We are an industrial fire protection company. We build and maintain our own field equipment. In tunnels, tank farms and recycling yards our crews still stand too close to the fire. We need a radio-controlled tracked firefighting turbine: a crawler whose fan carries water mist, with a central outlet that throws a long jet or makes foam. It must cool itself with its own water and clear its path through rubble. If the radio link fails, it must stop safely.

It is a premium machine. Reliability and quick repair from stocked parts count for more than first cost. We cut, weld, machine and paint in house, and buy castings, forgings, mouldings, composites, hydraulics and electronics from regular suppliers.

| Need | Target or limit |
|---|---|
| Volume | 20 a year |
| Water, head low, level ground | 100 l/s in all |
| Water, head raised, level ground | 30 l/s |
| Jet reach, still air | 80 m |
| Air flow | 50,000 m³/h |
| Water supply | three 75 mm hoses, Storz B (89 mm between lugs), 16 bar |
| Raising the head | 1,500 mm |
| Aim | full circle, 15° down to 35° up |
| Tipping margin while spraying, slopes to 10° | 1.3 |
| Travel | 8 km/h |
| Rubble lifted at the front edge | 450 kg |
| Average ground pressure | 60 kPa |
| Transport size, head level and forward | 4,200 × 1,850 × 2,300 mm |
| Mass ready for work | 4,500 kg |
| Running time, full fan | 8 h |
| Radio range | 250 m |
| Electrical system | 12 V |

# The design

**Loads that shape the machine**

1. **Thrust.** At 10 bar water leaves at 44.7 m/s, so 100 l/s push back with 4.5 kN. If the full 16 bar reached the nozzle, it would be 100 × 56.6 = 5.7 kN. The structure must bear that, plus 0.9 kN from the fan; the stress and fatigue of its welds are still to be worked out.
2. **Pushing.** Grip can't exceed the weight: 3,900 kg × 9.81 = 38 kN. The blade takes this at its edge.

**Raising a head that pushes back**

3. **Two cranked arms with levelling links.** A single-stage mast under the head needs 1,500 mm of stroke and some 400 of overlap. With 1,250 mm of head on top it stands at least 3.15 m high, against 2.3 allowed. Arms of 1,420 mm fold down beside the engine, swing 75° and raise the platform 1,700 mm. Links parallel to them keep it level.
4. **Lift cylinders.** Platform, head and arms need (650 × 1.42 + 300 × 0.71) × 9.81 = 11 kNm. Two 63 mm cylinders at 180 bar give 112 kN on at least 0.30 m, or over 33 kNm. They are rated at 24. Thrust adds at most (48 × 0.0447 + 0.9) × 1.42 = 4.3 to the load.
5. **Arm pivots.** Pins of 40 mm run in greased bronze bushes. The rod pins can't be reached with grease, so they get lined dry bushes: 40 kN on 25 × 20 mm is 80 MPa, of 140 allowed.

**Staying upright**

6. **A thrust limiter instead of ballast.** At 19° down the jet's line passes 1.87 m above the rear tipping edge. A margin of 1.3 at 6.6 kN needs 16 kNm, and the weight gives 3,900 × 9.81 × 0.40 = 15.3. Raised, on a 10° slope, it would take hundreds of kilograms in the nose, and a steeper slope would still tip the machine. The controller therefore measures flow, ring pressure, pose and slope, and holds water and fan below a stored limit.

**Water to a moving head**

7. **Two water ways.** A DN65 pipe with swivel joints follows the arms and never parts. It can't carry everything: 100 l/s in its 70 mm bore run at 26 m/s, and each velocity head costs 3.4 bar of the 6 available. A larger jointed pipe would gain little at the top, where the tipping limit falls to 2.6 kN, or 58 l/s. For full flow with the platform down, a DN100 hose is coupled by hand. A switch sees it and blocks the lift.
8. **Outlets.** Forty mist nozzles of 38 l/min give 25 l/s and the central nozzle up to 78, all at 10 bar. The nozzle throws its jet through the open middle of a mesh, or spreads onto the mesh to make foam. Spray nozzles on the platform and the manifold are always open and cool the machine.

**Fan**

9. **Hydraulic drive.** An electric motor would draw 25 kW / 12 V = 2,080 A through the slewing joint. A 28 cc piston motor at 230 bar gives 100 Nm at 2,400 rpm.
10. **Duct.** The bore is 800 mm and the blades clear it by 7. Nine blades and seven vanes share no common factor, so they never all pass at once.

**Slew, tilt and blade**

11. **Slew.** Jet and fan lie over the axis, so slewing meets mainly friction, slope and wind. The self-locking worm drive gives 120 Nm × 62 × 0.4 = 3 kNm. Thrust tips its ring with 5.7 × 0.82 + 0.9 × 0.78 = 5.4 kNm. The hardest-worked bolts are the six M16 under the cradle's column, only 44 mm from the axis: 2 × 5.3 / (6 × 0.044) = 40 kN.
12. **Tilt.** Jet and fan need 5.7 × 0.46 + 0.9 × 0.41 = 3.0 kNm. Two 50 mm cylinders are rated at 5, which leaves 2 for the head's weight. They can pull 9 kNm at their shortest lever.
13. **Blade.** 450 kg on 0.71 m and the blade's own weight take 4.0 kNm, against 5.0 rated.

**Tracks**

14. **Width.** At the 4,500 kg limit, two 250 mm tracks on 1,305 mm of ground give 68 kPa. Tracks of 300 mm give 56.
15. **Drive.** Two 590 cc motors give 2.3 kNm each, which is 26 kN of pull at the 177 mm pitch radius. A 10° slope and rolling drag take about 10.
16. **Tension.** In reverse the rated pull puts 2 × 13 = 26 kN on a front idler. Its recoil spring is therefore caged at 32 kN.

**Power, hoses and wiring**

17. A 53 kW diesel drives the track, fan and service pumps in one line. A rotary union with a slip ring takes oil, current and video through the slew axis. Water rises around it.
18. CAN modules in the towers, platform and head keep the looms short. The stop button or a lost radio link opens a safety relay: the water valves spring shut, the engine stops, the brakes close and the cylinders lock.

**Making 20 a year**

- Hull, arms, platform, track frames and blade: laser-cut and folded S355, welded; thin decks, tanks and covers are S235. Hollow sections are sawn. This needs no dedicated tools beyond jigs.
- Rollers and idlers: sand-cast ductile iron, with turned treads and bearing seats.
- Pins: hardened, chromed bar. Sprockets and wear edge: 450 HB steel.
- Water pipes below the head: stainless steel, sawn or bent, with bends of 1.5 diameters. Those inside the duct are aluminium.
- Duct: rolled and spun aluminium.
- Fan blades: moulded glass-filled polyamide. Their twist and taper come straight from one tool, and 180 a year wear it little.
- Cowl: flame-retardant polycarbonate drawn over a male tool, with 4° of draft.
- Bought: engine, pumps, motors, cylinders, slew drive, tracks, bearings, couplings, valves, sensors and electronics.

**Assembly and service**

1. Weld and paint the hull, then fit the wheels, motors, sprockets and tracks.
2. Fit the lift cylinders, lower in the engine with its pumps, and close the deck.
3. Pin on the arms, links and platform with its slew drive. Add the cooler, hood and blade.
4. Bolt on the cradle with its swivel and union.
5. Build the head on the bench, hang it, then fit the cowl.
6. Add the manifold, lift line and control box. Fill, bleed and calibrate the flow sensor. With 16 bar at the inlets, measure the flow at each valve opening, with and without the short hose, store the caps and test the limiter.

The deck hatch opens on filters, valves and battery once the platform is raised. A hand pump does that with the engine dead, and a prop holds the lift.

**Check against the brief**

| Target | Verdict |
|---|---|
| 100 l/s | Missed: the estimate is 97, give or take a tenth. The short hose, the pipes and couplings at its ends, and the swivel and column that they feed must all be wider; the sizes have to be worked out. The hose gets heavier to couple, and the taller swivel raises the head, for which 250 mm of transport height are free |
| 30 l/s raised | To be tested; the pipe should bring 48, and the limiter leaves (2.6 − 0.9) / 0.0447 = 38 with full fan |
| 80 m reach; 50,000 m³/h | To be tested |
| Three Storz B inlets, 16 bar | Couplings met; 16 bar to be proof-tested |
| 1,500 mm lift | Met: 1,700 |
| Aim | Partly missed: −19 to +43° ahead, less toward the towers and with the short hose on |
| Tipping margin 1.3 | To be tested; at 19° down on the level, 15.3 / (5.4 × 1.87) = 1.5. For slopes and raised poses it has to be worked out with the height of the centre of mass |
| 8 km/h | Met: 135 rpm gives 9 |
| 450 kg at the edge | Met |
| 60 kPa | Met: 49 |
| Transport size | Met: about 3,730 × 1,650 × 2,050 mm |
| 4,500 kg | To be weighed; the estimate is 3,900 |
| 8 h | To be tested; 78 l at about 8.4 l/h give 9 |
| 250 m radio | To be tested; the receiver is rated for 300 |
| Safe stop on radio loss | To be tested, driving and spraying |
| Foam | To be tested; the machine carries no concentrate, so the supply must bring it ready mixed |
| Cooling with its own water | To be tested; the heat on cowl, hoses and tracks has to be worked out first |
| 12 V | Met: the loads draw about 32 A of the alternator's 90 |
| 20 a year | Met: mostly jigs, with a few casting patterns, spinning mandrels and moulds |
| Cost | Not costed |

**Weak spots**

- With the platform down, the head can't tilt below −10° beyond 90° of slew. Beyond 130° it must stay at +5° or more to the left and +15° or more to the right. The operator must first raise the platform by 1,000 mm, which takes 42° of lift: at −19° the foam barrel's rim hangs 323 mm below the tilt axis, or at 842 mm with the platform down, and the tallest plate on the towers reaches 1,792. By then the tipping limit at −19° has fallen from 5.4 to 3.7 kN. This stays open: the buyer must say whether aiming down over the towers only when raised will do. If not, the head has to stand higher by more than the 250 mm that are free, and the buyer must allow a greater transport height.
- With the short hose on, tilt is held to 15° over part of the left side and to −10° or more on the right; for the wider hose both limits have to be worked out again. Question to the buyer: is the whole aim needed at full flow, or only without this hose, at up to 48 l/s?
- Raised on a 10° slope, the limiter may leave only 1.2 kN, or 26 l/s with the fan off. If crews need more there, the nose must carry ballast.
- The water valves take 3 s to shut, so the limiter can't catch a faster pressure surge. The controller therefore caps their opening at what stays within the limit with the full 16 bar at the inlets, which costs water on a weaker supply: fully raised with full fan, 38 l/s at 16 bar become 30 at 10 + 6 × (30 / 38)² = 13.7 bar.
- Full flow needs a person to couple the hose before the machine goes in. The model below still lacks the wider hose, swivel and column, which hold up its release.

design.py (build123d, millimetres) builds the pieces and their assembly, and ends with product, the parts list, where each made piece names the folder of its shop programs. Its other words: bodies: what moves as one, the first standing still; joins: how the copies of a body hold; joints: a tree, each at 0 in the pose drawn; stops: copies that meet at the end of a range; loops: pins that close a linkage; couples: gears, screws, belts and cables; springs: their two ends; cables: drawn only; order: each copy with the way it comes from, and how far; show: about six seconds of the product at work; yearly: how many are made in a year; spec: the ratings, loads, sizes and flows of such a product; drives: what moves each axis; tools: tool points with their payload. Part 1 of 7:

FILE: design.py
"""Tracked firefighting turbine: a diesel-hydraulic crawler with lift, slew, tilt, ducted fan, foam barrel and blade."""

import math
from collections import defaultdict, namedtuple
from contextlib import contextmanager
from itertools import pairwise

from build123d import *

# x points forward and the right side is -y. Outlines are corners (x, z) or (x, z, radius); turned profiles are (r, z).

RIGHT, LEFT = SIDES = (-1, 1)
HAND = {RIGHT: "right", LEFT: "left"}

# ---- Standard parts
PITCH = {3: 0.5, 4: 0.7, 5: 0.8, 6: 1, 8: 1.25, 10: 1.5, 12: 1.75, 16: 2, 20: 2.5, 24: 3}
CLEAR = {3: 3.4, 4: 4.5, 5: 5.5, 6: 6.6, 8: 9, 10: 11, 12: 13.5, 16: 17.5, 20: 22}
HEXAGON = {6: (10, 4, 5.2), 8: (13, 5.3, 6.8), 10: (16, 6.4, 8.4), 12: (18, 7.5, 10.8), 16: (24, 10, 14.8), 20: (30, 12.5, 18)}  # flats, head, nut
CAP_HEAD = {3: (5.5, 2.5), 4: (7, 3), 5: (8.5, 4), 6: (10, 5), 8: (13, 6), 10: (16, 8), 12: (18, 10), 16: (24, 14)}  # head, key
BUTTON_HEAD = {6: (10.5, 3.3, 4), 8: (14, 4.4, 5), 10: (17.5, 5.5, 6)}  # head, height, key
G_QUARTER, G_QUARTER_PITCH, G_STUD = 13.157, 1.337, 12  # ISO 228 G1/4, with the stud length of ISO 1179
G_INCH_AND_QUARTER, G_INCH_PITCH, G_NIPPLE = 41.91, 2.309, 18  # ISO 228 G1 1/4, and the length of its thread
WELD_PLAY = 0.3  # of a tube or boss in the hole that it is welded into
SOCKET_D, WELD_NUT = 20, {8: (14, 6.5), 10: (17, 8)}  # G1/4 weld sockets; DIN 929 nuts: flats, height
# Bolts go in with thread locker; pipe threads and the screws in the control box's skin with sealant.

# ---- Axes
LIFT_PIVOT, PLATFORM_PIVOT, LIFT_RANGE = (-1380, 1400), (-130, 725), 75  # 1,700 of rise
LINK_OFFSET = (60, -160)  # the levelling links make a parallelogram with the arms
LINK_PIVOT, LINK_END = [(x + LINK_OFFSET[0], z + LINK_OFFSET[1]) for x, z in (LIFT_PIVOT, PLATFORM_PIVOT)]
LIFT_RAM_FOOT, LIFT_RAM_HEAD, LIFT_RAM_Y = (-1290, 400), (-1135, 1110), 410
SLEW_X, SLEW_RANGE = -25, (-180, 180)
TILT_Z, TILT, TILT_RANGE = 1165, 15, (-19, 43)
TILT_PIVOT = (-105, -412)  # from the middle of the duct
TILT_RAM_TOP, TILT_RAM_EYE, TILT_RAM_Y = (-225, 135), (-314, 1065), 450
BLADE_PIVOT, BLADE_RAM_TOP, BLADE_RAM_EYE, BLADE_Y, BLADE_RANGE = (430, 205), (432, 597), (600, 160), 445, 30

# ---- Thrust limiter: what the controller lets jet, mist ring and fan push with together, interpolated between lifts and between tilts
ThrustLimit = namedtuple("ThrustLimit", "lift kilonewtons slope")  # on level ground at each tilt; it falls evenly to nothing at that slope, in any direction
LIMIT_TILTS = (TILT_RANGE[0], 0, 15, 30, TILT_RANGE[1])
THRUST_LIMITS = [ThrustLimit(0, (5.4, 5.9, 7.0, 8.9, 13.0), 30), ThrustLimit(25, (4.2, 4.6, 5.4, 6.9, 9.8), 28),
                 ThrustLimit(50, (3.4, 3.6, 4.0, 4.8, 6.3), 24), ThrustLimit(LIFT_RANGE, (2.6, 2.6, 2.8, 3.2, 3.8), 18)]

# ---- Pins, held by keeper plates in their grooves after DIN 15058
LUG, BIG_PIN, SMALL_PIN, PIN_PLAY, PIN_GROOVE = 10, 40, 25, 0.4, 5
Keeper = namedtuple("Keeper", "length width thick screw pitch head")
KEEPERS = {BIG_PIN: Keeper(90, 40, 6, 10, 60, 18), SMALL_PIN: Keeper(58, 28, 6, 8, 34, 13)}
PIVOT_GRIP, HANGER_GRIP, EYE_GRIP, CLEVIS_GRIP = 130, 107, 90, 60
BOSS_D, BOSS_LENGTH, TRUNNION_LENGTH = 70, 108, 40
BUSH_D, BUSH_LENGTH, SMALL_BUSH_D, NIPPLE_Z = 48, 40, 32, 10  # grease goes in between the two bushes of a boss
BUSH_PRESS, SMALL_BUSH_PRESS, BUSH_PLAY, EYE_PLAY = 0.08, 0.06, 0.2, 0.1  # pressing in takes up a part of a bush's play
KEEPER_WAY = {"lift": 190, "link": 250, "foot": 200, "head": 78, "platform": 90, "link end": 270,
              "tilt": 90, "hanger": 250, "tilt eye": 0, "blade": 90, "blade top": 250, "blade eye": 0}  # degrees from +x

# ---- Hydraulic cylinders
Ram = namedtuple("Ram", "bore tube rod stroke closed nose foot_pin foot ports")  # nose: gland to eye when closed; foot: its ends; ports: degrees
LIFT_RAM = Ram(63, 75, 36, 470, 726.5, 140, BIG_PIN, (-54, 54), 90)  # closed, they are the lift's lower stop
TILT_RAM = Ram(50, 60, 30, 300, 449, 52, SMALL_PIN, (-34, 49), 0)
BLADE_RAM = Ram(50, 62, 30, 100, 378, 70, BIG_PIN, (-54, 54), 270)
PISTON, GLAND, EYE_D, EYE_WIDTH, CLEVIS_THROAT = 30, 35, 46, 64, 90

# ---- Hull
HULL_Y, HULL_T = 500, 12
HULL_OUT = HULL_Y + HULL_T
HULL_SIDE = [(-1740, 490), (-1590, 372), (-1170, 215), (350, 215, 20), (385, 150, 30), (485, 150, 45), (495, 265, 20), (553, 305, 10),
             (545, 335, 10), (455, 372, 20), (418, 530, 30), (480, 555, 25), (470, 638, 30), (387, 664, 6), (387, 682, 6), (310, 768, 10),
             (230, 768, 10), (190, 740, 20), (-910, 740, 15), (-905, 1045, 30), (-1185, 1535, 30), (-1740, 1450, 15), (-1740, 1265, 6),
             (-1815, 1265, 10), (-1815, 520, 10), (-1740, 520, 6)]
BELLY_T, BELLY_BEND, BELLY_Z = 15, 45, 225
BELLY = [(-1735, 494), (-1588, 381), (-1168, BELLY_Z), (335, BELLY_Z), (372, 640), (290, 745)]
FLOOR_Z, NOSE_PORT_Z, NOSE_PORT_D, LEAD_HOLE_D = BELLY_Z + BELLY_T, 500, 50, 22
BEAM, BEAM_X = (120, 80, 8, 16), (-440, -100)  # hollow section: wide, high, wall, corner
BULKHEAD_X, RAIL_Y, RAIL_Z, RAIL = (-900, 35), 298, 621, (-930, 268, 60, 12)
BULKHEAD = [(HULL_Y, FLOOR_Z), (HULL_Y, 470), (336, 470, 20), (336, RAIL_Z), (258, RAIL_Z), (258, 330, 40)]
DRAINS_X, DRAIN_Y, DRAIN_D = (-1050, -700, -270, -5, 200), 400, 30  # a pair in each bay
DECK_COVER, DECK_HATCH, DECK_HALF, DECK_COVER_T = (-912, -560), (-558, 272), 335, 5  # the hatch opens on filters, valves and battery
DECK_Z = RAIL_Z + RAIL[3] + DECK_COVER_T
DECK_BOLTS_X, HOOD_FOOT_X, BUFFER_X = (-520, -140, 240), -878, -640
TOWER_BEAM, TOWER_BEAM_AT = (100, 100, 8, 16), (-1550, 1390)
CHEEK_Y = HULL_Y + LUG - PIVOT_GRIP  # inner face of the tower and blade cheeks
TOWER_CHEEK = [(-1500, 1435), (-1440, 1455, 20), (-1320, 1455, 45), (-1255, 1165, 45), (-1400, 1165, 30), (-1590, 1300, 10), (-1590, 1340), (-1500, 1340)]
BLADE_CHEEK = [(350, 215, 10), (385, 150, 30), (485, 150, 45), (485, 270, 20), (425, 372, 40), (415, 500, 30), (480, 535, 25), (470, 638, 30)]
RAM_LUG_X, RAM_LUG_TOP = (-1400, -1200), 455
ROOF_Z = TOWER_BEAM_AT[1] + TOWER_BEAM[1] / 2
HOOD = [(-1735, 1405), (-1735, ROOF_Z), (-1470, ROOF_Z), (-1200, 1520), (-915, 1035), (-915, DECK_Z), (-855, DECK_Z)]
HOOD_T, HOOD_Y, HOOD_WIDE_TO, HOOD_BOLTS_Y = 3, 362, -1490, (-440, -60, 440)
HOOD_VENTS = (9, 70, 300, 16)  # count, pitch, length, width
DOOR_X, DOOR_FRONT, DOOR_Z, DOOR_T, DOOR_BEND = -1850, -1743, (505, 1270), 4, 6
DOOR_TOP = [(DOOR_X, 1285), (-1812, 1398), (DOOR_FRONT, 1398)]
DOOR_BOLTS = [(-1785, z) for z in (590, 830, 950, 1200)]
DOOR_SLOTS = (4, 220, 18, 38, 190, 18)  # columns and pitch, rows and pitch, length, width
SERVICE_COVER, SERVICE_T = [(-1190, 1095, 8), (-1075, 1095, 8), (-1022, 1225, 8), (-1165, 1470, 8), (-1190, 1470, 8)], 3
SERVICE_BOLTS = [(-1174, 1440), (-1170, 1270), (-1048, 1228), (-1170, 1115)]
LOOM_HOLE, LOOM_HOLE_D = (-1455, 1085), 64
SERVICE_HOLE = [(-1148, 1135, 15), (-1090, 1135, 15), (-1068, 1215, 15), (-1148, 1355, 10)]
HULL_RINGS, HULL_RING = [(x, 355) for x in (-923, -145, 132)], (54, 8, 10)
HULL_BOLTS = [(-1636, 1055), (-1610, 1346), (-1612, 1456), (-1536, 1112), (257, 645)]
MOTOR_PLATE, MOTOR_PLATE_BOLTS = (390, 304, 4), (10, 175, 191.25, 22.5)  # bolts: count, radius, first and step; none under the track
HAND_PUMP_AT, HAND_PUMP_FEED, PROP_AT = (-1255, 1085), (-1470, 640), (-1240, 700)  # on the left side
PROP, PROP_T, PROP_BOLT = (440, 48, 60), 6, (120, 49)  # a channel: length, inside width and depth; it holds the lift at 65 degrees

# ---- Side tanks: fuel on the right, oil on the left, 78 litres each, which feeds the fan at full power for 9 hours
TANK_Y, TANK_WALL_T, TANK_T, TANK_BEND = 685, 8, 4, 6
TANK_WIDTH = TANK_Y - TANK_WALL_T - HULL_OUT
TANK_MID = HULL_OUT + TANK_WIDTH / 2
TANK_WALL = [(-1736, 484, 8), (-1590, 376, 8), (-1274, 264, 8), (-911, 742, 8), (-911, 1036, 12), (-1736, 1036, 12)]
TANK_TOP = 1030
TANK_ROOF = [(-917, 744), (-917, TANK_TOP), (-1730, TANK_TOP), (-1730, 490)]
TANK_FLOOR = [(-1726, 495), (-1587, 386), (-1277, 275), (-921, 748)]
FILLER_X, FILLER_BORE, FUEL_PORTS = -995, 96, [(-1440, 374), (-1500, 900)]  # feed and return
OIL_NECK, OIL_NECKS = (38, 3, 50), [(-1150, 520), (-1150, 575), (-1095, 600), (-1500, 900), (-1500, 800)]  # three suction lines, return and case drain
LEVEL_PLUG, TANK_PLUG_X = (-1669, 925), -1305

# ---- Undercarriage
TRACK_Y, TRACK_WIDTH, CARCASS, TREAD, LINKS = 675, 300, 25, 20, 52
HORN, HORN_Y, WINDOW = 30, (22, 50), (46, 32)  # guide horns and sprocket windows
IDLER_R, ROLLER_R, SPROCKET_R, SPROCKET_AT = 145, 88, 165, (-712, 505)
IDLER_Z, ROLLER_Z = CARCASS + TREAD + IDLER_R, CARCASS + TREAD + ROLLER_R
REAR_IDLER, FRONT_IDLER = (-970, IDLER_Z), (335, IDLER_Z)
ROLLERS = [(-697 + 214 * k, ROLLER_Z) for k in range(4)]
WHEEL_HALF, TREAD_FROM, BEARING, BEARING_Z, SEAL_WIDTH = 100, 56, (35, 72, 17), 58, 10  # NUP 207
AXLE_COLLAR, AXLE_TAP, BEARING_PRESS = 42, 35, 0.03  # the outer ring turns under its load and takes the tighter fit
SLEEVE_D = 45  # clamps the inner ring to the collar, and the seal runs on it
SLEEVE_CAP = (60, 6)  # the front idler's sleeves pass through the fork plates and bear in them, so that their bolts only clamp
AXLE_PLAY, AXLE_SEAT = 0.2, [(26, -8), (34, -8, 3), (45, 22, 10), (45, 50, 6)]  # the sleeves stand in saddles on the frame plates
FRAME_HALF, FRAME_T, FRAME_TOP_T, FRAME_TOP_Z = 115, 12, 8, 345
FRAME_LOW, FRAME_FRONT, FRAME_TAB = 150, 42, 32
FRAME_PLATE = [(-1035, 130, 15), (-900, 130, 30), (-870, FRAME_LOW, 30), (FRAME_FRONT - 50, FRAME_LOW, 20), (FRAME_FRONT - 30, 75, 15), (FRAME_FRONT, 75, 6),
               (FRAME_FRONT, 353, 6), (-545, 353, 25), (-595, 278, 60), (-1035, 272, 15)]
FRAME_TOP = [(-810, 266), (-592, 266), (-540, FRAME_TOP_Z), (FRAME_FRONT - 4, FRAME_TOP_Z)]
TENSION_Z, TENSION_BOLTS_X, RECOIL = 268, (-438, -289), 40
GREASE_X, GREASE_HOLE_D, GREASE_COVER = sum(TENSION_BOLTS_X) / 2, 44, (195, 62, 4)
GUIDE_X, GUIDE_T, GUIDE_Z, GUIDE_BAR, GUIDE_PLAY = (-205, -5), 20, 280, (20, 80), 0.6  # flat bars on edge slide in greased windows
ABUTMENT_X, ABUTMENT_T, ABUTMENT_LOW = -490, 25, 230
FORK_HALF, FORK_T, YOKE_X, YOKE_T, GUIDE_LENGTH = 104, 10, 150, 25, 372
FORK_PLATE = [(45, 68, 6), (455, 60, 125), (455, 325, 125), (45, 335, 6)]
SPRING_D, SPRING_WIRE, SPRING_FROM, SPRING_FREE, SPRING_COILS, SPIGOT = 130, 26, -225, 445, 9, (70, 6, 30)  # preset; 760 MPa of static shear at the stop
SPRING_LENGTH = YOKE_X - SPRING_FROM  # the adjuster's nut cages it at 32 kN; the rated pull in reverse puts 26 kN on the idler
TIE_ROD_END = SPRING_FROM + SPRING_FREE + YOKE_T + 25  # the nut starts, and comes off, with the spring free
TEETH, TOOTH, SPROCKET_T, SPROCKET_PHASE = 15, (21, 38, 16), 20, 108  # tooth: height, root, tip
HUB_PILOT, HUB_BOLTS, MOTOR_PILOT, MOTOR_BOLTS = 110, (8, 78), 210, (8, 130)  # bolts: count, radius
DISH, DISH_T = [(56, 0), (104, 0), (132, 85), (155, 85)], 4

# ---- Lift
ARM_T, ARM_Y, LINK_Y = 20, LIFT_RAM_Y, 462
ARM = [(-1445, 1470, 60), (-1195, 1460, 80), (-918, 1005, 150), (-918, 825, 55), (-610, 822, 200), (-545, 804, 200), (-70, 790, 55), (-70, 665, 55),
       (-275, 692, 200), (-620, 648, 300), (-1055, 648, 170), (-1085, 1000, 60), (-1178, 1088, 42), (-1200, 1230, 80), (-1255, 1322, 60), (-1445, 1335, 60)]
LINK = [(-1400, 1250, 45), (-1325, 1322, 45), (-935, 960, 150), (-935, 800, 60), (-540, 795, 300), (-10, 600, 48), (-35, 503, 48), (-570, 650, 300),
        (-1085, 650, 160), (-1095, 935, 120)]
CROSS_TUBE, CROSS_TUBE_AT = (114.3, 8), (BUFFER_X, 735)
LINK_BOLTS = {16: [(-889, 775), (-838, 775)], 8: [(-675, 755), (-641, 755)]}
PLATFORM_Y, PLATFORM_Z, PLATFORM_T, PLATFORM_BEND, SKIRT_Y = 360, 820, 5, 8, 534  # the skirts come down 17 clear of the hull
PLATFORM_X, PLATFORM_WINDOW = (-550, 305), (-305, 190, 352)
SKIRT = [(PLATFORM_X[0], PLATFORM_Z), (PLATFORM_X[0], 790), (-540, 695, 10), (170, 695, 10), (190, 745, 10), (PLATFORM_X[1], 745, 8), (PLATFORM_X[1], PLATFORM_Z)]
CHEEK_TOP = PLATFORM_Z - PLATFORM_T
INNER_CHEEK = [(-340, CHEEK_TOP), (-340, 668, 15), (-190, 668, 30), (-135, 505, 30), (-10, 505, 30), (30, 668, 30), (215, 668, 15), (215, CHEEK_TOP)]
OUTER_CHEEK = [(-230, CHEEK_TOP), (-190, 668, 30), (-125, 510, 45), (-15, 510, 45), (140, 690, 20), (140, CHEEK_TOP)]
CHEEK_TIE, CHEEK_TIE_AT = (80, 80, 6, 12), (85, 757)  # a hollow section between each pair of cheeks carries the levelling link's couple
TRAY_X, TRAY_Z, TRAY_T = (-335, 210), 695, 15
SLEW_COVER, SLEW_COVER_T, SLEW_COVER_BOLTS = (-345, 230, 372), 4, [(x, y) for x in (-325, 210) for y in (-300, 300)]
HEADLAMP_AT, HEADLAMP_LEAD, SPRINKLER_AT = (268, 785), (212, 785), (-215, 430)

# ---- Slew and water swivel
SLEW_D, SLEW_HEIGHT, SLEW_SHOULDER, SLEW_RING_D, SLEW_BORE, WORM_X = 400, 105, 20, 324, 130, -210
SLEW_FOOT_BOLTS, SLEW_RING_BOLTS, COLUMN_BOLTS = (8, 165), (6, 125), (6, 44)
FLANGE_D, FLANGE_T = 290, 20
COLUMN_Z = TRAY_Z + SLEW_HEIGHT + FLANGE_T
CRADLE_Z, CRADLE_BEAM, CRADLE_Y, CRADLE_INNER_Y = 1035, (120, 60, 8, 12), 485, 405
CRADLE_TOP = CRADLE_Z + CRADLE_BEAM[1]
COLUMN_D, COLUMN_BORE, COLUMN_NECK, COLUMN_PORT, PORT_Z = 130, 104, 120, 55, 945
COLUMN_H, COLUMN_FLOOR, CONDUIT = CRADLE_Z - COLUMN_Z, 92, (48.3, 2, CRADLE_TOP - COLUMN_Z)  # the conduit keeps the rotary union's stem out of the water
WAIST_D, WAIST_HALF, WAIST_RAMP = 126, 32, 11  # the O-rings pass over the ports without touching their edges
WAIST = [(d / 2, PORT_Z - COLUMN_Z + z) for d, z in ((COLUMN_D, -WAIST_HALF - WAIST_RAMP), (WAIST_D, -WAIST_HALF), (WAIST_D, WAIST_HALF), (COLUMN_D, WAIST_HALF + WAIST_RAMP))]
CONDUIT_HOLE = CONDUIT[0] + WELD_PLAY
COLUMN = [(CONDUIT_HOLE / 2, 0), (COLUMN_D / 2 - 2, 0), (COLUMN_D / 2, 6), *WAIST, (COLUMN_D / 2, COLUMN_H - 7), (COLUMN_NECK / 2, COLUMN_H - 7), (COLUMN_NECK / 2, COLUMN_H),
          (COLUMN_BORE / 2, COLUMN_H), (COLUMN_BORE / 2, COLUMN_FLOOR), (CONDUIT_HOLE / 2, COLUMN_FLOOR)]
SWIVEL_D, SWIVEL_HALF, SWIVEL_PLAY, CHAMBER, SEAL_CORD, SEAL_GROOVE, SEAL_Z = 200, 82, 0.3, (176, 52), 5, 6.7, 59  # grooves to ISO 3601-2
SWIVEL_BUSH_D, SWIVEL_BUSH_LENGTH, BOBBIN = 140, 16, (40, 20)  # the body rides on the column in two bushes, and its stays float on rubber
STAY, STAY_T, STAY_WIDTH, STAY_WAYS, STAY_BOLT = [(232, 0), (176, 0), (176, 86), (85, 86)], 6, 84, (-30, 150), (212, 22)
UNION_D, UNION_Z, UNION_PORT_Z, UNION_FLANGE, UNION_BOLTS, UNION_LUG = 120, (650, 781), 668, (190, 18), (3, 80, 30), (20, 88)  # lug: width and reach
UNION_FLAT, UNION_FAN_PORTS, UNION_TILT_PORTS, UNION_SLOT = 54, (225, 270), (45, 90), (44, 140)  # its fittings lie in slots of the tray: width and reach
STEM_D, STEM_BEARING, STEM_SPIGOT = 42, (68, 740, 760), 10
FAN_WAY, TILT_WAY, LEAD_WAY = (8, 10, 16), (-13.5, 11.5, 6), (-10, 0, 10)  # on the stem's end: x, y to each side, and size
PORT_BLOCK_X, PORT_BLOCK_Y, PORT_BLOCK_H, PORT_STUDS, PORT_STUD = (-28, 42), 55, 45, [(14, side * 44) for side in SIDES], 60
FAN_PORT, TILT_PORT_Z, LEAD_PORT_Z = (20, 22), 12, 34  # the fan's are in its front: y and z
CRADLE_CHEEK = [(-350, 1027, 35), (130, 1025, 60), (350, 1125, 12), (332, 1168, 12), (150, 1125, 60), (45, 1160, 30), (28, 1222, 15), (-78, 1222, 15),
                (-105, 1128, 30), (-350, 1102, 35)]
CRADLE_HOLES = [(-160, 1072), (-215, 1068), (95, 1080), (200, 1100), (305, 1135)]
CRADLE_BOLTS = [(-114, 1053), (7, 1053)]  # the front one drains the beam
SwivelJoint = namedtuple("SwivelJoint", "d wall housing length bend")
TILT_JOINT, TILT_JOINT_Y, TILT_JOINT_TURN = SwivelJoint(88.9, 3, 107, 36, 48), 175, (60, 60)  # DN80, on the tilt axis, so that the hoses to the valves don't flex
SPRAY_PORTS, SPRAY_PORT_Z = (-160, 125), 20  # feed the deck sprinklers

# ---- Water supply, DN100
PIPE_D, PIPE_WALL, PIPE_BEND = 101.6, 4, 155
RISER_X, RISER_Y, RISER_Z, RISER_TOP, RISER_END = -1485, -755, 420, 1008, -1325
INLETS_Z, INLET_PIPE, INLET_FROM, INLET_TO = (490, 620, 750), (76.1, 3), 30, 219
INLET_STAGGER = 55  # the middle coupling stands further back, so that a hand or spanner has 23 round each head
GAUGE_Z, RISER_SPRINKLER_Z, RISER_MOUNTS_Z, RISER_BOLT_X, RISER_PAD = 682, 835, (482, 780), -1392, (84, 80, 15)
ELBOW_Y, ELBOW_TO = -635, -205  # outboard of the side frame, which dips beside it at full tilt
CAMLOCK_D, CAMLOCK_NECK, CAMLOCK_HEAD, CAMLOCK_PLAY = 119.6, 35, 55, 0.4  # EN 14420-7
COUPLER_D, COUPLER_LENGTH, SWIVEL_CAMLOCK_Y, FERRULE = 132, 87, 80, (108, 30, 78)  # ferrule: size, from and to
HOSE_OFF = {"rear hose end": 100, "front hose end": 480}  # taken off by hand, the short hose is clear of its adaptors and of the rising platform
HOSE_SWITCH_AT, SWITCH_LUG = (-1262, -654, 20), (36, 38)  # on the tank's roof, behind the coupler
MANIFOLD_COVER = [(-1710, 428), (-1592, 428), (-1412, 556), (-1412, 702), (-1592, 822), (-1710, 822)]
MANIFOLD_Y, MANIFOLD_T, GAUGE_X, COVER_LUG_X, COVER_BOLT_Y = -825, 2, -1560, -1618, -TANK_Y - 32
COVER_POST_Z, COVER_POST_D = 640, 16

# ---- Lift line, DN65, from the manifold through the hull and up its left side
LINE_JOINT, LINE_BEND, LINE_Y, LINE_Z, LINE_KNEES_X = SwivelJoint(76.1, 3, 94, 36, 42), 115, 780, 833, (-1050, -330)
LINE_D, LINE_WALL, LINE_OFFSET = LINE_JOINT.d, LINE_JOINT.wall, (105, 32)  # its cranked pipe swings like a third levelling link
LINE_PIVOT, LINE_END = [(x + LINE_OFFSET[0], z + LINE_OFFSET[1]) for x, z in (LIFT_PIVOT, PLATFORM_PIVOT)]
JOINT_NECK, JOINT_RACE = 5, (3, 8)
JOINT_Y = LINE_Y - LINE_JOINT.bend - JOINT_NECK - LINE_JOINT.length
TEE_ARM, TANK_SLEEVE = 76, (88.9, 3, TANK_Y - HULL_Y)  # EN 10253; the crossover passes each tank in a sleeve
CROSSOVER_AT = (RISER_X - INLET_TO + TEE_ARM, INLETS_Z[0])
GROOVE, GROOVE_END, GROOVE_GAP, GROOVE_NIPPLE = (16, 8, 72.3), 25, 2, 50  # ISO 6182-12: from the pipe's end, width and diameter
HALF_SHELL, HALF_LUG, HALF_BOLTS, HALF_GAP = (98, 46), (154, 28, 15), [(-65, 0), (65, 0)], 2  # of a grooved coupling
FEED_COUPLING_Y, FEED_ELBOW, STUB_ELBOW, ELBOW_LEG = 711, (90, 50), (45, 64), 15
FEED_Y, FEED_KNEE, FEED_SLANT, FEED_MOUNT = 572, 296, 60, 172  # knee and mount: from the upper joint
STUB_D, STUB_WALL, STUB_FROM_Y, STUB_Z = 70, 2, 85, 929  # EN 10357 DN65; it dives between the slew drive and the guard's rim at full tilt
STUB_SLOT, COUPLING_SLOT, DRAIN_SOCKET, LINE_DRAIN_Y = 84, (166, 54), (25, 4.5, 16), 610

# ---- Head: x along the duct, from its middle
DUCT_R, DUCT_T, DUCT_REAR, DUCT_FRONT, INLET_SLANT = 400, 3, -425, 400, 6.5
DUCT_OUT = DUCT_R + DUCT_T
BELL_DEPTH, RIM_R, RIM_BOLTS = 88, 466, (8, 455)
BELL = [(398, 0), (410, 0), (422, BELL_DEPTH), (RIM_R, BELL_DEPTH)]
MOUTH_X, MOUTH_R, SPIN_BEND = 819, 347, 6
CONE = [(335, 0), (MOUTH_R, 0), (DUCT_R, MOUTH_X - DUCT_FRONT)]
COLLAR_R, COLLAR_T, COLLAR_FRONT, COLLAR_ARC = 435, 2, -360, 194
NOSE_X, NOSE_T, NOSE = 815, 2, [(354, 0), (440, 0, 14), (460, 115)]
RING_R, RING_SECTION, NOZZLES, RING_STUB = 388, (48, 50, 4, 6), 40, (42.4, 3, 30)
RING_SPLAY, RING_NIPPLE, HOSE_NUT, HOSE_FERRULE = 13, 40, (50, 24), (56, 75)  # the inlets lean away from the cone, for their hoses' nuts
RING_REAR, RING_HOLDER, RING_BOLTS, RING_TAB = NOSE_X - RING_SECTION[1], (445, 6), (4, 429), (40, 28, 8)
KEEL_X, KEEL_DEPTH, KEEL_T, KEEL_HOLES = (235, 690), 36, 6, (10, 330, 36, 18)  # holes: count, first, pitch, size
POD_D, POD_WALL, POD_X, POD_BOLTS, POD_RING_T = 250, 5, (-185, 60), (6, 106), 15
VANES, VANE_T, VANE_X = 7, 4, (-175, 50)
FAN_PLATE_T, FAN_PILOT, FAN_BOLTS, FAN_SHAFT, KEY = 12, 100, (4, 62.5), 30, (8, 7, 36)  # ISO 3019-2 flange, DIN 6885 key
FAN_MOTOR_X, ROTOR_X, BLADES, HUB_R, HUB_T = POD_X[0] - POD_RING_T, -255, 9, 126, 15
ROOT, ROOT_T, ROOT_BOLTS_R = [(68, 21), (130, 39)], 6, (88, 112)  # radius and half width
BLADE_ROWS = [(128, 72, 0, 5), (183, 102, 32, 5), (238, 126, 37, 4.5), (293, 140, 32, 4), (348, 146, 27, 3.5), (403, 144, 24, 2.8)]  # radius, chord, pitch, thickness
TIP_R = DUCT_R - 7
GUARD_RIM, GUARD_RIBS, RIB_WIRE, RIB_START, RIB_ARCS, RIB_FOOT = (424, 4), 8, 8, (40, 246), [(12, 1100), (46, 230)], (12, 22)
GUARD_RINGS, GUARD_WIRE, GUARD_FIRST, GUARD_PITCH, GUARD_CENTRE = 18, 5, 56, 21.5, (150, 3)
CROSS_PIPE, CROSS_X, CROSS_Y, VALVE_FLANGE, VALVE_BOLTS = (110, 8), 320, 412, (176, 12), (3, 73)
FLANGE_SEAL, SEAL_ROOM = (100, 4), 3  # O-ring of the valve and jet flanges, squeezed by a quarter
OUTLET_PIPE, OUTLET_FROM, OUTLET_BEND, OUTLET_KINK, BARREL_Z = (88.9, 4), CROSS_X + 28, (13, 270), 885, 45
JET_X, JET_FLANGE, JET_BOLTS = 1180, (160, 12), (4, 64)
JET_DRIVE_WAY, JET_LEAD_WAY, CABLE_GLAND = 288, 25, (12, 15, 3)  # degrees to the nozzle's actuator and to its cable's gland in the duct; thread, flats and nut
FLOW_X, FLOW_BOSS, FLOW_BOSS_Z, FLOW_LEAD_WAY = 680, (38, 24), 37, 30  # the flow sensor stands on the outlet pipe's straight; degrees to its cable's gland
RING_SENSOR_WAY, RING_SENSOR_HOLE = 72, 32  # degrees from the top to the ring's pressure sensor, and room for its spanner in the holder
JET = [(40, 0), (78, 0), (78, 14), (52, 14), (52, 120), (65, 130), (65, 200), (55, 200), (40, 170)]
CUP, CUP_T, AIR_HOLES = [(FLANGE_SEAL[0] / 2 + FLANGE_SEAL[1], 0), (112, 0, 25), (130, 172)], SEAL_ROOM, (10, 44, 100)
BARREL_R, BARREL_T, BARREL_X, RIM_WIRE = 133, 2, (1348, 1800), 8
SCREEN_X, SCREEN_T, SCREEN_BORE, SCREEN_RIM, SPOKES, MESH = 1720, 6, 120, 10, (6, 8), (3, 12, 10.5)  # the straight jet passes through the middle
OIL_PORTS_X, OIL_PORT_WAY, OIL_BOSS, OIL_BOSS_PLAY = (200, 300), 217, (44, 32), 0.2
SADDLE, SADDLE_T, SADDLE_BOLTS = (220, 70), 6, [(x, z) for x in (-70, 70) for z in (-28, 28)]
SIDE_FRAME_Y, SIDE_FRAME_T, SIDE_FRAME_TOP = 500, 12, 167.1
SIDE_FRAME = [(-64, -478, 48), (-8, -110, 30), (110, -70, 15), (110, 60, 30), (50, SIDE_FRAME_TOP, 10), (-264, SIDE_FRAME_TOP, 30), (-264, 78, 15), (-110, 40, 30),
              (-110, -70, 15), (-72, -110, 30), (-122, -368, 25), (-420, -292, 28), (-432, -352, 28)]
SIDE_FRAME_BOLTS = [(-190, -398), (-243, -384)]
HANGER, HANGER_BLOCK, HANGER_BLOCK_AT = [(-260, 105, 28), (-125, 105, 8), (-125, 165, 8), (-260, 165, 28)], (44, 44), (-155, 135)
BRACKET = [(-420, -200, 25), (-175, -205, 10), (-160, -125, 20), (-215, -100, 20), (-420, -122, 25)]
BRACKET_POSTS, POST_D, STRUT_FOOT, STRUT_WIDTH, STRUT_T = [(-388, -155), (-190, -155)], 32, (-391, -328), 54, 8
BRACKET_HOLES = [((-258, -153), 46), ((-325, -140), 18), ((-330, -178), 18)]

COWL_SHEET, COWL_WALL, COWL_DRAFT, COWL_FOOT, COWL_END, COWL_EDGE, COWL_CREASE = 10, 5.3, 4, -330, 860, 26, 15
COWL_FIRST, COWL_STEP, COWL_RADII = -640, 110, (443, 443, 443, 446, 455, 463, 469, 473, 475, 475, 475, 474, 471, 455, 428)
COWL_CORNER, COWL_SLOPE, COWL_LENGTH = (-450, -25), 9, 1175  # the lower edge is one plane
SHOULDER_SLOPE, SHOULDER_BAR, SHOULDER_Y, COWL_BOLT_X, LIFTING_X = 30, (-245, 50, 50, 12), 500, -222, 15
DRAFT_SLOPE = math.tan(math.radians(COWL_DRAFT))
FLANK = ((0, 545, 0), (0, 1, DRAFT_SLOPE))  # faces of the side pods: a point and the normal
SHOULDER = ((0, 533, 175), (0, math.tan(math.radians(SHOULDER_SLOPE)), 1))
POD_BACK = ((-300, 545, 0), (-1.3, 1, 0.3))
TAPER = ((330, 545, 0), (0.2, 1, DRAFT_SLOPE))
COWL_STAY_AT, COWL_STAY_D = (617, -158), 20
LIMITERS, LIMITER_T = {6: (10, 18), 8: (13, 24)}, 1.5  # screws clamp through these, not through the cowl: shank and flange
LAMP_AT, LAMP_HOOD, LAMP_HOOD_T, LAMP_X, LAMP_BOLTS_Y = (510, -30), (-160, -112, 150, 75, 70), 2, 100, (-40, 40)  # rear, knee, front, half width, height
CAMERA_FOOT_X, CAMERA_FOOT_Y, CAMERA_LEG_Y, CAMERA_AT, IMAGER_AT, SIGHT_T, SIGHT_BOLTS = (612, 648), 430, 404, (735, 345), (728, 277), 6, 20

# ---- Blade
BLADE_HALF, BLADE_T, BLADE_BEND = 810, 8, 18
MOULDBOARD = [(1022, 274), (1106, 262), (1075, 180), (1075, 115), (1104, 35)]
BLADE_BEAM, BLADE_BEAM_AT = (100, 100, 8, 16), (1017, 145)
BLADE_END, BLADE_END_T, BLADE_EYE = [(958, 160, 20), (958, 282, 35), (1120, 276, 20), (1092, 120, 40), (1127, 22, 8), (1092, 4, 8), (975, 55, 30)], 12, (992, 244)
PUSH_PLATE, PUSH_T = [(372, 262, 55), (372, 165, 55), (700, 45, 100), (967, 50), (967, 160), (730, 160, 100), (640, 208, 60), (490, 262, 40)], 12
EDGE, EDGE_BOLTS, FORK_LUG_Y = (100, 12, 12, 32), (8, 210), 110  # wear edge: wide, thick, below the fold, bolts below its top
BLADE_RIB_T, BLADE_RIB_Z, BLADE_RIB_TOE = 12, (38, 88, 101), 16  # between the edge's bolts, they carry the lip to the beam: toe, heel and top

# ---- Power pack
CRANK, MOUNTS_X, MOUNT_Y, MOUNT_Z, MOUNT_H, POST = (-950, 530), (-1020, -1430), 240, 420, 50, (80, 80, 6, 12)
POST_CAP, ENGINE_TOP, ENGINE_FOOT_T = (92, 15), 520, 15
PUMPS, SAE_B = ((390, 190), (190, 160), (110, 110)), (101.6, 146)  # length and size of the track, fan and service pumps
TURBO_JACKET = 10  # insulation round the turbocharger keeps its heat from the oil hoses beside it
FILTER_BOLTS_X, SILENCER_Y, TAIL_PIPE_X, TAIL_PIPE = (-470, -270), 150, -470, (60, 490)
COOLER_X, COOLER_Z, COOLER_Y, COOLER_BOLTS = -1725, (560, 1270), 410, [(y, z) for y in (-450, 450) for z in (640, 1190)]
COOLER_T, SHROUD_Y, SHROUD_DEPTH, SHROUD_T, SHROUD_BORE, SHROUD_LAP, ENGINE_FAN_Z = 90, 300, 44, 2, 450, 30, 270
PUMP_MOUNT_Y, PUMP_SADDLE, PUMP_SADDLE_T, PUMP_SADDLE_BOLTS = 110, (70, 55), 8, (-18, 18)  # saddle: length and half width
VALVE_BANK_Y, OIL_FILTER_Y, BATTERY, BATTERY_X, STRAP_T = 195, 330, (175, 353, 190), 165, 3
STOP_AT, ISOLATOR_AT, JUMP_AT, MAIN_FUSE_Z, BOX_FUSE_Y = (-1672, -330), (-1672, 330), (-1692, -230), 490, 130
STUD_BOSS, STUD_X, STUD_LENGTH = (54, 32, 8), 14, 24  # the battery cables' studs stand in an insulating boss that passes through the hood

# ---- Control box: x forward, y up and z outward, from the middle of its back
BOX_AT, BOX, BOX_T, BOX_END_T, BOX_PLATE_T = (-1365, 1437), (320, 436, 200), 2, 4, 10
GASKET_T, DOOR_GAP = 4, 2.8  # the door stops on its lugs with the foam squeezed by 30%
BOX_PLATE = [(-1535, 1135, 10), (-1195, 1135, 10), (-1195, 1660, 6), (-1222, 1660, 6), (-1222, 1792, 8), (-1349, 1792, 8), (-1349, 1660, 6), (-1535, 1660, 10)]
BOX_BOLTS, LOCKS, LOCK_LUG = [(x, y) for x in (-130, 130) for y in (-185, 185)], [(x, y) for x in (-105, 105) for y in (-112, 108)], (68, 36, 6)
PANEL, PANEL_Z = (296, 404, 8), 12
MODULES = {"Controller": ((0, 110), (200, 120, 45)), "Receiver": ((-72, -12), (100, 84, 40)), "Video transmitter": ((72, -12), (100, 84, 40)),
           "Safety relay": ((112, -118), (45, 84, 70))}  # place and size
BOARD, BOARD_AT, BOARD_STANDOFF = (190, 100, 1.6), (-20, -118), 10
BOARD_PITCH, BOARD_CIRCUITS = 19, [("LOGIC", 7.5, 5), ("VALVES", 15, 9), ("COWL", 10, 6), ("TOWER", 7.5, 4.5), ("HEAD", 5, 3), ("WARN", 3, 1), ("FUEL", 2, 0.2), ("START", 2, 0.3)]  # fuse, amps
BOARD_SWITCHED = ("WARN", "FUEL", "START")  # the others are fused feeds
BOARD_HOLES = [(x, y) for x in (-90, 0, 90) for y in (-45, 45)]
GLAND_AT, SOCKET_AT, AERIAL_AT, FLASHER_AT = (-90, 150), (75, 150), (-70, 120), (-1275, 1738)
ARM_SENSOR_AT, HEAD_MODULE_AT, TOWER_IO_AT, SENSOR_BOLTS, IO_MODULE = (-990, 740), (12, 110), (-1600, 1190), (-30, 30), (130, 70, 34)
CAMERA_SWITCH_AT, CAMERA_SWITCH, RELAY_BOX = (-76, 110), (96, 56, 30), (110, 60, 45)
TOWER_LAMP_AT, TOWER_CAMERA_Z, TOWER_LAMP_BOLTS = (-1668, 1335), 1478, 28


# ======== Sketching ========

def polar(r, degrees, about=(0, 0)):
    return about[0] + r * math.cos(math.radians(degrees)), about[1] + r * math.sin(math.radians(degrees))


def circle_of(count, r, start=0, about=(0, 0)):
    return [polar(r, start + 360 * k / count, about) for k in range(count)]


def height_at(line, x):
    """Where the straight line through two corners passes x."""
    (x0, z0, *_), (x1, z1, *_) = line
    return z0 + (z1 - z0) * (x - x0) / (x1 - x0)


def slope_of(a, b):
    return math.degrees(math.atan2(b[1] - a[1], b[0] - a[0]))


def edges_through(corners, closed=True):
    """Lines from corner to corner; a third number rounds that corner."""
    points, spans = [Vector(c[0], c[1]) for c in corners], []
    for k, (corner, p) in enumerate(zip(corners, points)):
        if len(corner) < 3 or not closed and k in (0, len(points) - 1):
            spans.append((p, None, p))
            continue
        back, on = (points[k - 1] - p).normalized(), (points[(k + 1) % len(points)] - p).normalized()
        half = math.radians(back.get_angle(on)) / 2
        reach, crown = corner[2] / math.tan(half), corner[2] / math.sin(half) - corner[2]
        spans.append((p + back * reach, p + (back + on).normalized() * crown, p + on * reach))
    edges = []
    for k, (start, middle, end) in enumerate(spans):
        if middle is not None:
            edges.append(Edge.make_three_point_arc(start, middle, end))
        if closed or k < len(spans) - 1:
            following = (k + 1) % len(spans)
            assert (spans[following][0] - end).dot(points[following] - points[k]) > 0, f"the radii at {corners[k]} run into each other"
            edges.append(Edge.make_line(end, spans[following][0]))
    return edges


def outline(corners):
    return Face(Wire(edges_through(corners)))


def mirrored(half):
    """A whole outline from its half at +x."""
    return half + [(-c[0], *c[1:]) for c in reversed(half)]


def both_ends(half):
    """A whole turned profile from its half at +z."""
    return half + [(c[0], -c[1], *c[2:]) for c in reversed(half)]


def sheet_faces(corners, t, bend):
    """Both faces of a folded sheet. The metal lies left of the corners' run, or right if t is negative; bend is the inside radius."""
    points = [Vector(c[0], c[1]) for c in corners]
    runs = [(b - a).normalized() for a, b in pairwise(points)]
    near, far = [], []
    for corner, p, a, b in zip(corners, points, runs[:1] + runs, runs + runs[-1:]):
        q = p + Vector(-a.Y - b.Y, a.X + b.X) * (t / (1 + a.dot(b)))
        turn, r = a.cross(b).Z * t, corner[2] if len(corner) > 2 else bend
        radii = [()] * 2 if abs(turn) < 1e-6 else [(r + abs(t),), (r,)] if turn > 0 else [(r,), (r + abs(t),)]
        near.append((p.X, p.Y, *radii[0]))
        far.append((q.X, q.Y, *radii[1]))
    return near, far


def folded(corners, t, bend):
    near, far = sheet_faces(corners, t, bend)
    return outline(near + far[::-1])


def holes(points, d):
    with Locations(*points):
        Circle(d / 2, mode=Mode.SUBTRACT)


def slab(x, y, z, mode=Mode.ADD):
    """A block between three pairs of limits."""
    with Locations(tuple((a + b) / 2 for a, b in (x, y, z))):
        Box(*(abs(b - a) for a, b in (x, y, z)), mode=mode)


def rod(start, end, d, mode=Mode.ADD):
    """A cylinder between two points."""
    run = Vector(end) - Vector(start)
    with Locations(Plane(start, z_dir=run).location):
        Cylinder(d / 2, run.length, align=(Align.CENTER, Align.CENTER, Align.MIN), mode=mode)


def bore(start, end, d):
    rod(start, end, d, Mode.SUBTRACT)


def blind(start, way, d, depth):
    """A tapped hole of that depth over its deeper, pointed core hole."""
    core, way = d - PITCH[d], Vector(way).normalized()
    floor = Vector(start) + way * (depth + 3 * PITCH[d])
    bore(start, Vector(start) + way * depth, d)
    bore(start, floor, core)
    with Locations(Plane(floor, z_dir=way).location):
        Cone(core / 2, 0, 0.3 * core, align=(Align.CENTER, Align.CENTER, Align.MIN), mode=Mode.SUBTRACT)


def hollow_section(w, h, wall, r):
    RectangleRounded(w, h, r)
    RectangleRounded(w - 2 * wall, h - 2 * wall, r - wall, mode=Mode.SUBTRACT)


def annulus(outside, inside):
    Circle(outside / 2)
    Circle(inside / 2, mode=Mode.SUBTRACT)


def threads(d, mouths, way, depth, male=False, pitch=None):
    """Threads of a bought unit."""
    return [{"male": male, "d": d, "pitch": pitch or PITCH[d], "from": tuple(p), "to": tuple(Vector(p) + Vector(way) * depth)} for p in mouths]


def tap(listed):
    for thread in listed:
        rod(thread["from"], thread["to"], thread["d"], Mode.ADD if thread["male"] else Mode.SUBTRACT)


def keeper_offset(d):
    return d / 2 - PIN_GROOVE + 0.2 + KEEPERS[d].width / 2


def keeper_screws(at, d, joint):
    way = KEEPER_WAY[joint]
    return [polar(KEEPERS[d].pitch / 2, way + turn, polar(keeper_offset(d), way, at)) for turn in (-90, 90)]


def pin_hole(at, d, joint=None):
    """The hole for a pin and, on the side that carries its keeper, the two tapped holes."""
    holes([at], d + PIN_PLAY)
    if joint:
        holes(keeper_screws(at, d, joint), KEEPERS[d].screw)


def sensor_bolts(at=(0, 0)):
    return [(at[0] + x, at[1]) for x in SENSOR_BOLTS]


def facing(point, way, x=None):
    """The place at point whose z axis is way."""
    return Plane(point, x_dir=x, z_dir=way).location


def pod_face(face, side, x, y=None, z=None):
    """The place on a face of a side pod at x and at either y or z, its z axis outward and its x axis forward."""
    (px, py, pz), (nx, ny, nz) = face
    if y is None:
        y = py - (nx * (x - px) + nz * (z - pz)) / ny
    else:
        z = pz - (nx * (x - px) + ny * (y - py)) / nz
    normal = Vector(nx, side * ny, nz).normalized()
    return facing((x, side * y, z), normal, Vector(1, 0, 0) - normal * normal.X)

def cone_r(x):
    """The outside radius of the duct at x."""
    taper = (DUCT_R - MOUTH_R) / (MOUTH_X - DUCT_FRONT)
    return DUCT_OUT if x < DUCT_FRONT else DUCT_R + DUCT_T * math.hypot(1, taper) - taper * (x - DUCT_FRONT)


def post_on_duct(start, way):
    """A post from start along way to the duct's skin: its place, its length and the mitre at its foot."""
    start, way, length = Vector(start), Vector(way), 0
    for _ in range(30):
        foot = start + way * length
        length += math.hypot(foot.Y, foot.Z) - cone_r(foot.X)
    normal = (Vector(0, foot.Y, foot.Z).normalized() + Vector(cone_r(foot.X) - cone_r(foot.X + 1), 0, 0)).normalized()
    return facing(start, way, normal - way * normal.dot(way)), length, normal.get_angle(-way)


HEAD = Pos(SLEW_X, 0, TILT_Z) * Rot(0, -TILT, 0) * Pos(-TILT_PIVOT[0], 0, -TILT_PIVOT[1])
INLET_PLANE = Plane((DUCT_REAR, 0, 0), x_dir=(-math.sin(math.radians(INLET_SLANT)), 0, math.cos(math.radians(INLET_SLANT))),
                    z_dir=(-math.cos(math.radians(INLET_SLANT)), 0, -math.sin(math.radians(INLET_SLANT))))


def in_head(x, z):
    """A point of the head's middle plane, as (x, z) of the machine."""
    p = (HEAD * Pos(x, 0, z)).position
    return p.X, p.Z


# ======== Pins and bushes ========

def pin_profile(d, grip):
    r, keeper = d / 2, KEEPERS[d]
    return [(0, -keeper.head), (r - 1, -keeper.head), (r, 1 - keeper.head), (r, -keeper.thick - 0.4), (r - PIN_GROOVE, -keeper.thick - 0.4),
            (r - PIN_GROOVE, 0.1), (r, 0.1), (r, grip + 1), (r - 1, grip + 3), (0, grip + 3)]


def sleeve_profile(outside, inside, length, lead=1):
    a, b, h = inside / 2, outside / 2, length / 2
    return [(a + lead, -h), (b - lead, -h), (b, lead - h), (b, h - lead), (b - lead, h), (a + lead, h), (a, h - lead), (a, lead - h)]


PIVOT_PIN, HANGER_PIN = pin_profile(BIG_PIN, PIVOT_GRIP), pin_profile(SMALL_PIN, HANGER_GRIP)
EYE_PIN, CLEVIS_PIN = pin_profile(SMALL_PIN, EYE_GRIP), pin_profile(SMALL_PIN, CLEVIS_GRIP)
PIVOT_BOSS, TRUNNION_BOSS = sleeve_profile(BOSS_D, BUSH_D, BOSS_LENGTH), sleeve_profile(BOSS_D, BUSH_D, TRUNNION_LENGTH)
PIVOT_BUSH = sleeve_profile(BUSH_D + BUSH_PRESS, BIG_PIN + BUSH_PLAY, BUSH_LENGTH, 0.8)
CLEVIS_BUSH = sleeve_profile(SMALL_BUSH_D + SMALL_BUSH_PRESS, SMALL_PIN + BUSH_PLAY, ARM_T, 0.8)


def turned(profile):
    with BuildPart() as part:
        with BuildSketch(Plane.XZ):
            add(outline(profile))
        revolve(axis=Axis.Z)
    return part.part


def make_pivot_pin():
    return turned(PIVOT_PIN)


def make_hanger_pin():
    return turned(HANGER_PIN)


def make_eye_pin():
    return turned(EYE_PIN)


def make_clevis_pin():
    return turned(CLEVIS_PIN)


def make_pivot_boss():
    with BuildPart() as part:
        add(turned(PIVOT_BOSS))
        bore((0, 0, NIPPLE_Z), (BOSS_D, 0, NIPPLE_Z), 6)
    return part.part


def make_trunnion_boss():
    return turned(TRUNNION_BOSS)


def make_pivot_bush():
    return turned(PIVOT_BUSH)


def make_trunnion_bush():
    return turned(PIVOT_BUSH)


def make_clevis_bush():
    return turned(CLEVIS_BUSH)


def make_large_keeper(keeper=KEEPERS[BIG_PIN]):
    with BuildPart() as part:
        with BuildSketch():
            RectangleRounded(keeper.width, keeper.length, 4)
            holes([(0, side * keeper.pitch / 2) for side in SIDES], CLEAR[keeper.screw])
        extrude(amount=-keeper.thick)
    return part.part


def make_small_keeper():
    return make_large_keeper(KEEPERS[SMALL_PIN])


# ======== Hull ========

TOWER_LAMP_HOLES = [(TOWER_LAMP_AT[0] + side * TOWER_LAMP_BOLTS, TOWER_LAMP_AT[1]) for side in SIDES]
BEAM_Z = FLOOR_Z + BEAM[1] / 2
FRAME_INNER_Y = TRACK_Y - FRAME_HALF - FRAME_T
STRAP_BOLTS = [(BATTERY_X, side * (BATTERY[1] / 2 + 28)) for side in SIDES]
OIL_FILTER_BOLTS, VALVE_BANK_BOLTS = (-64, 64), [(x, side * VALVE_BANK_Y) for x in (-28, 28) for side in SIDES]
BELLY_SLOPE = sheet_faces(BELLY, BELLY_T, BELLY_BEND)[1][1:3]
MOTOR_PLATE_HOLES = [polar(MOTOR_PLATE_BOLTS[1], MOTOR_PLATE_BOLTS[2] + k * MOTOR_PLATE_BOLTS[3], SPROCKET_AT) for k in range(MOTOR_PLATE_BOLTS[0])]


def hull_side(openings):
    with BuildPart() as part:
        with BuildSketch(Plane.XZ):
            add(outline(HULL_SIDE))
            add(outline(SERVICE_HOLE), mode=Mode.SUBTRACT)
            with Locations(*[(x, BEAM_Z) for x in BEAM_X]):
                RectangleRounded(BEAM[0] + WELD_PLAY, BEAM[1] + WELD_PLAY, BEAM[3], mode=Mode.SUBTRACT)
            for at in (LIFT_PIVOT, LINK_PIVOT, BLADE_PIVOT, BLADE_RAM_TOP):
                pin_hole(at, BIG_PIN)
            holes([SPROCKET_AT], MOTOR_PILOT + 0.6)
            holes(circle_of(*MOTOR_BOLTS, 22.5, SPROCKET_AT), CLEAR[16])
            holes(DOOR_BOLTS + MOTOR_PLATE_HOLES, 10)
            holes(SERVICE_BOLTS + HULL_BOLTS, 8)
            holes(TOWER_LAMP_HOLES, CLEAR[10])
            for points, d in openings:
                holes(points, d)
            holes([LOOM_HOLE], LOOM_HOLE_D)
            holes([CROSSOVER_AT], TANK_SLEEVE[0] + WELD_PLAY)
            holes(sensor_bolts(TOWER_IO_AT), 6)
        extrude(amount=HULL_T / 2, both=True)
    return part.part


def make_right_hull_side():
    return hull_side([(FUEL_PORTS, G_QUARTER)])


def make_left_hull_side():
    return hull_side([(OIL_NECKS, OIL_NECK[0] + WELD_PLAY), ([HAND_PUMP_FEED], G_QUARTER), (sensor_bolts(HAND_PUMP_AT), 8), ([LINE_END], LINE_D + 24)])


def make_oil_neck():
    return tube(*OIL_NECK)


def make_hull_ring():
    return tube(*HULL_RING)


def make_motor_plate():
    with BuildPart() as part:
        with BuildSketch(Plane.XZ):
            with Locations(SPROCKET_AT):
                annulus(*MOTOR_PLATE[:2])
            holes(MOTOR_PLATE_HOLES, CLEAR[10])
        extrude(amount=MOTOR_PLATE[2] / 2, both=True)
    return part.part


def nose_port(side):
    (x0, z0), (x1, z1) = BELLY[3:5]
    return facing((height_at([(z0, x0), (z1, x1)], NOSE_PORT_Z), side * BLADE_Y, NOSE_PORT_Z), (z0 - z1, 0, x1 - x0))


def make_belly():
    with BuildPart() as part:
        with BuildSketch(Plane.XZ):
            add(folded(BELLY, BELLY_T, BELLY_BEND))
        extrude(amount=HULL_Y, both=True)
        with BuildSketch(Plane.XY.offset(BELLY_Z)), Locations(*[(x, side * DRAIN_Y) for x in DRAINS_X for side in SIDES]):
            Circle(DRAIN_D / 2)
        extrude(amount=BELLY_T, mode=Mode.SUBTRACT)
        for side in SIDES:  # for the blade cylinders' hoses
            bore(nose_port(side).position, (nose_port(side) * Pos(0, 0, BELLY_T)).position, NOSE_PORT_D)
    return part.part


def track_beam(tapped):
    with BuildPart() as part:
        with BuildSketch(Plane.XZ):
            hollow_section(*BEAM)
        extrude(amount=FRAME_INNER_Y, both=True)
        for d, points in tapped.items():
            for x, y in points:
                bore((x, y, BEAM[1] / 2), (x, y, BEAM[1] / 2 - BEAM[2]), d)
    return part.part


REAR_BEAM_HOLES = [(0, side * OIL_FILTER_Y + y) for side in SIDES for y in OIL_FILTER_BOLTS]
PUMP_MOUNTS = [(0, side * PUMP_MOUNT_Y) for side in SIDES]


def make_rear_track_beam():
    return track_beam({8: REAR_BEAM_HOLES, 12: PUMP_MOUNTS})


def make_front_track_beam():
    return track_beam({8: VALVE_BANK_BOLTS})


def make_bulkhead():
    with BuildPart() as part:
        with BuildSketch(Plane.YZ):
            add(outline(mirrored(BULKHEAD)))
            holes([(side * 390, 370) for side in SIDES], 110)  # hose ways
            holes([(RAIL_Y, MAIN_FUSE_Z + z) for z in SENSOR_BOLTS], 6)
        extrude(amount=LUG / 2, both=True)
    return part.part


def make_deck_rail():
    start, end, width, t = RAIL
    with BuildPart() as part:
        with BuildSketch(), Locations(((start + end) / 2, 0)):
            RectangleRounded(end - start, width, 5)
        extrude(amount=t)
        for x in (*DECK_BOLTS_X, HOOD_FOOT_X, BUFFER_X):
            bore((x, 0, 0), (x, 0, t), 8)
    return part.part


def deck_plate(start, end, bolts):
    with BuildPart() as part:
        with BuildSketch():
            with Locations(((start + end) / 2, 0)):
                RectangleRounded(end - start, 2 * DECK_HALF, 8)
            holes([(x, side * RAIL_Y) for x in bolts for side in SIDES], CLEAR[8])
        extrude(amount=-DECK_COVER_T)
    return part.part


def make_deck_cover():
    return deck_plate(*DECK_COVER, (HOOD_FOOT_X, BUFFER_X))


def make_deck_hatch():
    return deck_plate(*DECK_HATCH, DECK_BOLTS_X)


BEAM_UNITS = {"Box fuse": BOX_FUSE_Y, "Camera switch": -15, "Relay box": -BOX_FUSE_Y}


def make_tower_beam():
    with BuildPart() as part:
        with BuildSketch(Plane.XZ):
            hollow_section(*TOWER_BEAM)
        extrude(amount=HULL_Y, both=True)
        for y in HOOD_BOLTS_Y:
            bore((0, y, TOWER_BEAM[1] / 2), (0, y, TOWER_BEAM[1] / 2 - TOWER_BEAM[2]), 8)
        for y in [middle + y for middle in BEAM_UNITS.values() for y in SENSOR_BOLTS]:
            bore((-TOWER_BEAM[0] / 2, y, 0), (0, y, 0), 6)
    return part.part


def make_tower_cheek():
    with BuildPart() as part:
        with BuildSketch(Plane.XZ):
            add(outline(TOWER_CHEEK))
            pin_hole(LIFT_PIVOT, BIG_PIN, "lift")
            pin_hole(LINK_PIVOT, BIG_PIN, "link")
        extrude(amount=LUG / 2, both=True)
    return part.part


def make_blade_cheek():
    nose = [corner[::-1] for corner in BELLY[3:5]]
    with BuildPart() as part:
        with BuildSketch(Plane.XZ):
            add(outline(BLADE_CHEEK + [(height_at(nose, z), z) for z in (620, 280)]))
            pin_hole(BLADE_PIVOT, BIG_PIN, "blade")
            pin_hole(BLADE_RAM_TOP, BIG_PIN, "blade top")
        extrude(amount=LUG / 2, both=True)
    return part.part


def make_ram_lug():
    rear, front = RAM_LUG_X
    with BuildPart() as part:
        with BuildSketch(Plane.XZ):
            add(outline([(x, height_at(BELLY_SLOPE, x)) for x in RAM_LUG_X] + [(front - 40, RAM_LUG_TOP, 45), (rear + 45, RAM_LUG_TOP, 45)]))
            pin_hole(LIFT_RAM_FOOT, BIG_PIN, "foot")
        extrude(amount=LUG / 2, both=True)
    return part.part


POST_TOP = MOUNT_Z - POST_CAP[1]
FRONT_POST_LENGTH, REAR_POST_LENGTH = POST_TOP - FLOOR_Z, POST_TOP - height_at(BELLY_SLOPE, MOUNTS_X[1])
REAR_POST_MITRE = -slope_of(*BELLY_SLOPE)


def make_front_engine_post():
    with BuildPart() as part:
        with BuildSketch():
            hollow_section(*POST)
        extrude(amount=-FRONT_POST_LENGTH)
    return part.part


def make_rear_engine_post():
    with BuildPart() as part:
        with BuildSketch():
            hollow_section(*POST)
        extrude(amount=-2 * REAR_POST_LENGTH)
        split(bisect_by=Plane.XY.offset(-REAR_POST_LENGTH).rotated((0, REAR_POST_MITRE, 0)))
    return part.part


def make_post_cap():
    with BuildPart() as part:
        with BuildSketch():
            RectangleRounded(POST_CAP[0], POST_CAP[0], 15)
            holes([(0, 0)], 12)
        extrude(amount=POST_CAP[1])
    return part.part


def make_cooler_strip():
    with BuildPart() as part:
        with BuildSketch(Plane.YZ):
            add(outline([(COOLER_Y + 8, COOLER_Z[0], 8), (HULL_Y, COOLER_Z[0]), (HULL_Y, COOLER_Z[1]), (COOLER_Y + 8, COOLER_Z[1], 8)]))
            holes([at for at in COOLER_BOLTS if at[0] > 0], 10)
        extrude(amount=LUG / 2, both=True)
    return part.part


SHROUD_BOLTS = [(COOLER_T - SHROUD_LAP / 2, y) for y in (-220, 0, 220)]


def make_fan_shroud():
    """From the cooler's rear face; its lips lie on top of the cooler and under it."""
    (low, high), t = COOLER_Z, SHROUD_T
    lap, front, zone = COOLER_T - SHROUD_LAP, COOLER_T + SHROUD_DEPTH, SHROUD_T + 1
    with BuildPart() as part:
        with BuildSketch(Plane.XZ):
            add(folded([(lap, low), (front, low), (front, high), (lap, high)], -t, t))
        extrude(amount=SHROUD_Y - zone, both=True)
        with BuildSketch(Plane.XY.offset(low + zone)):
            add(folded([(COOLER_T, -SHROUD_Y), (front, -SHROUD_Y), (front, SHROUD_Y), (COOLER_T, SHROUD_Y)], -t, t))
        extrude(amount=high - low - 2 * zone)
        bore((front, 0, CRANK[1] + ENGINE_FAN_Z), (front + t, 0, CRANK[1] + ENGINE_FAN_Z), SHROUD_BORE)
        for x, y in SHROUD_BOLTS:
            bore((x, y, low - t), (x, y, high + t), CLEAR[6])
    return part.part


PUMP_MOUNT_Z = FLOOR_Z + BEAM[1]
PUMP_SADDLE_H = CRANK[1] - PUMPS[1][1] / 2 - PUMP_MOUNT_Z - MOUNT_H - PUMP_SADDLE_T
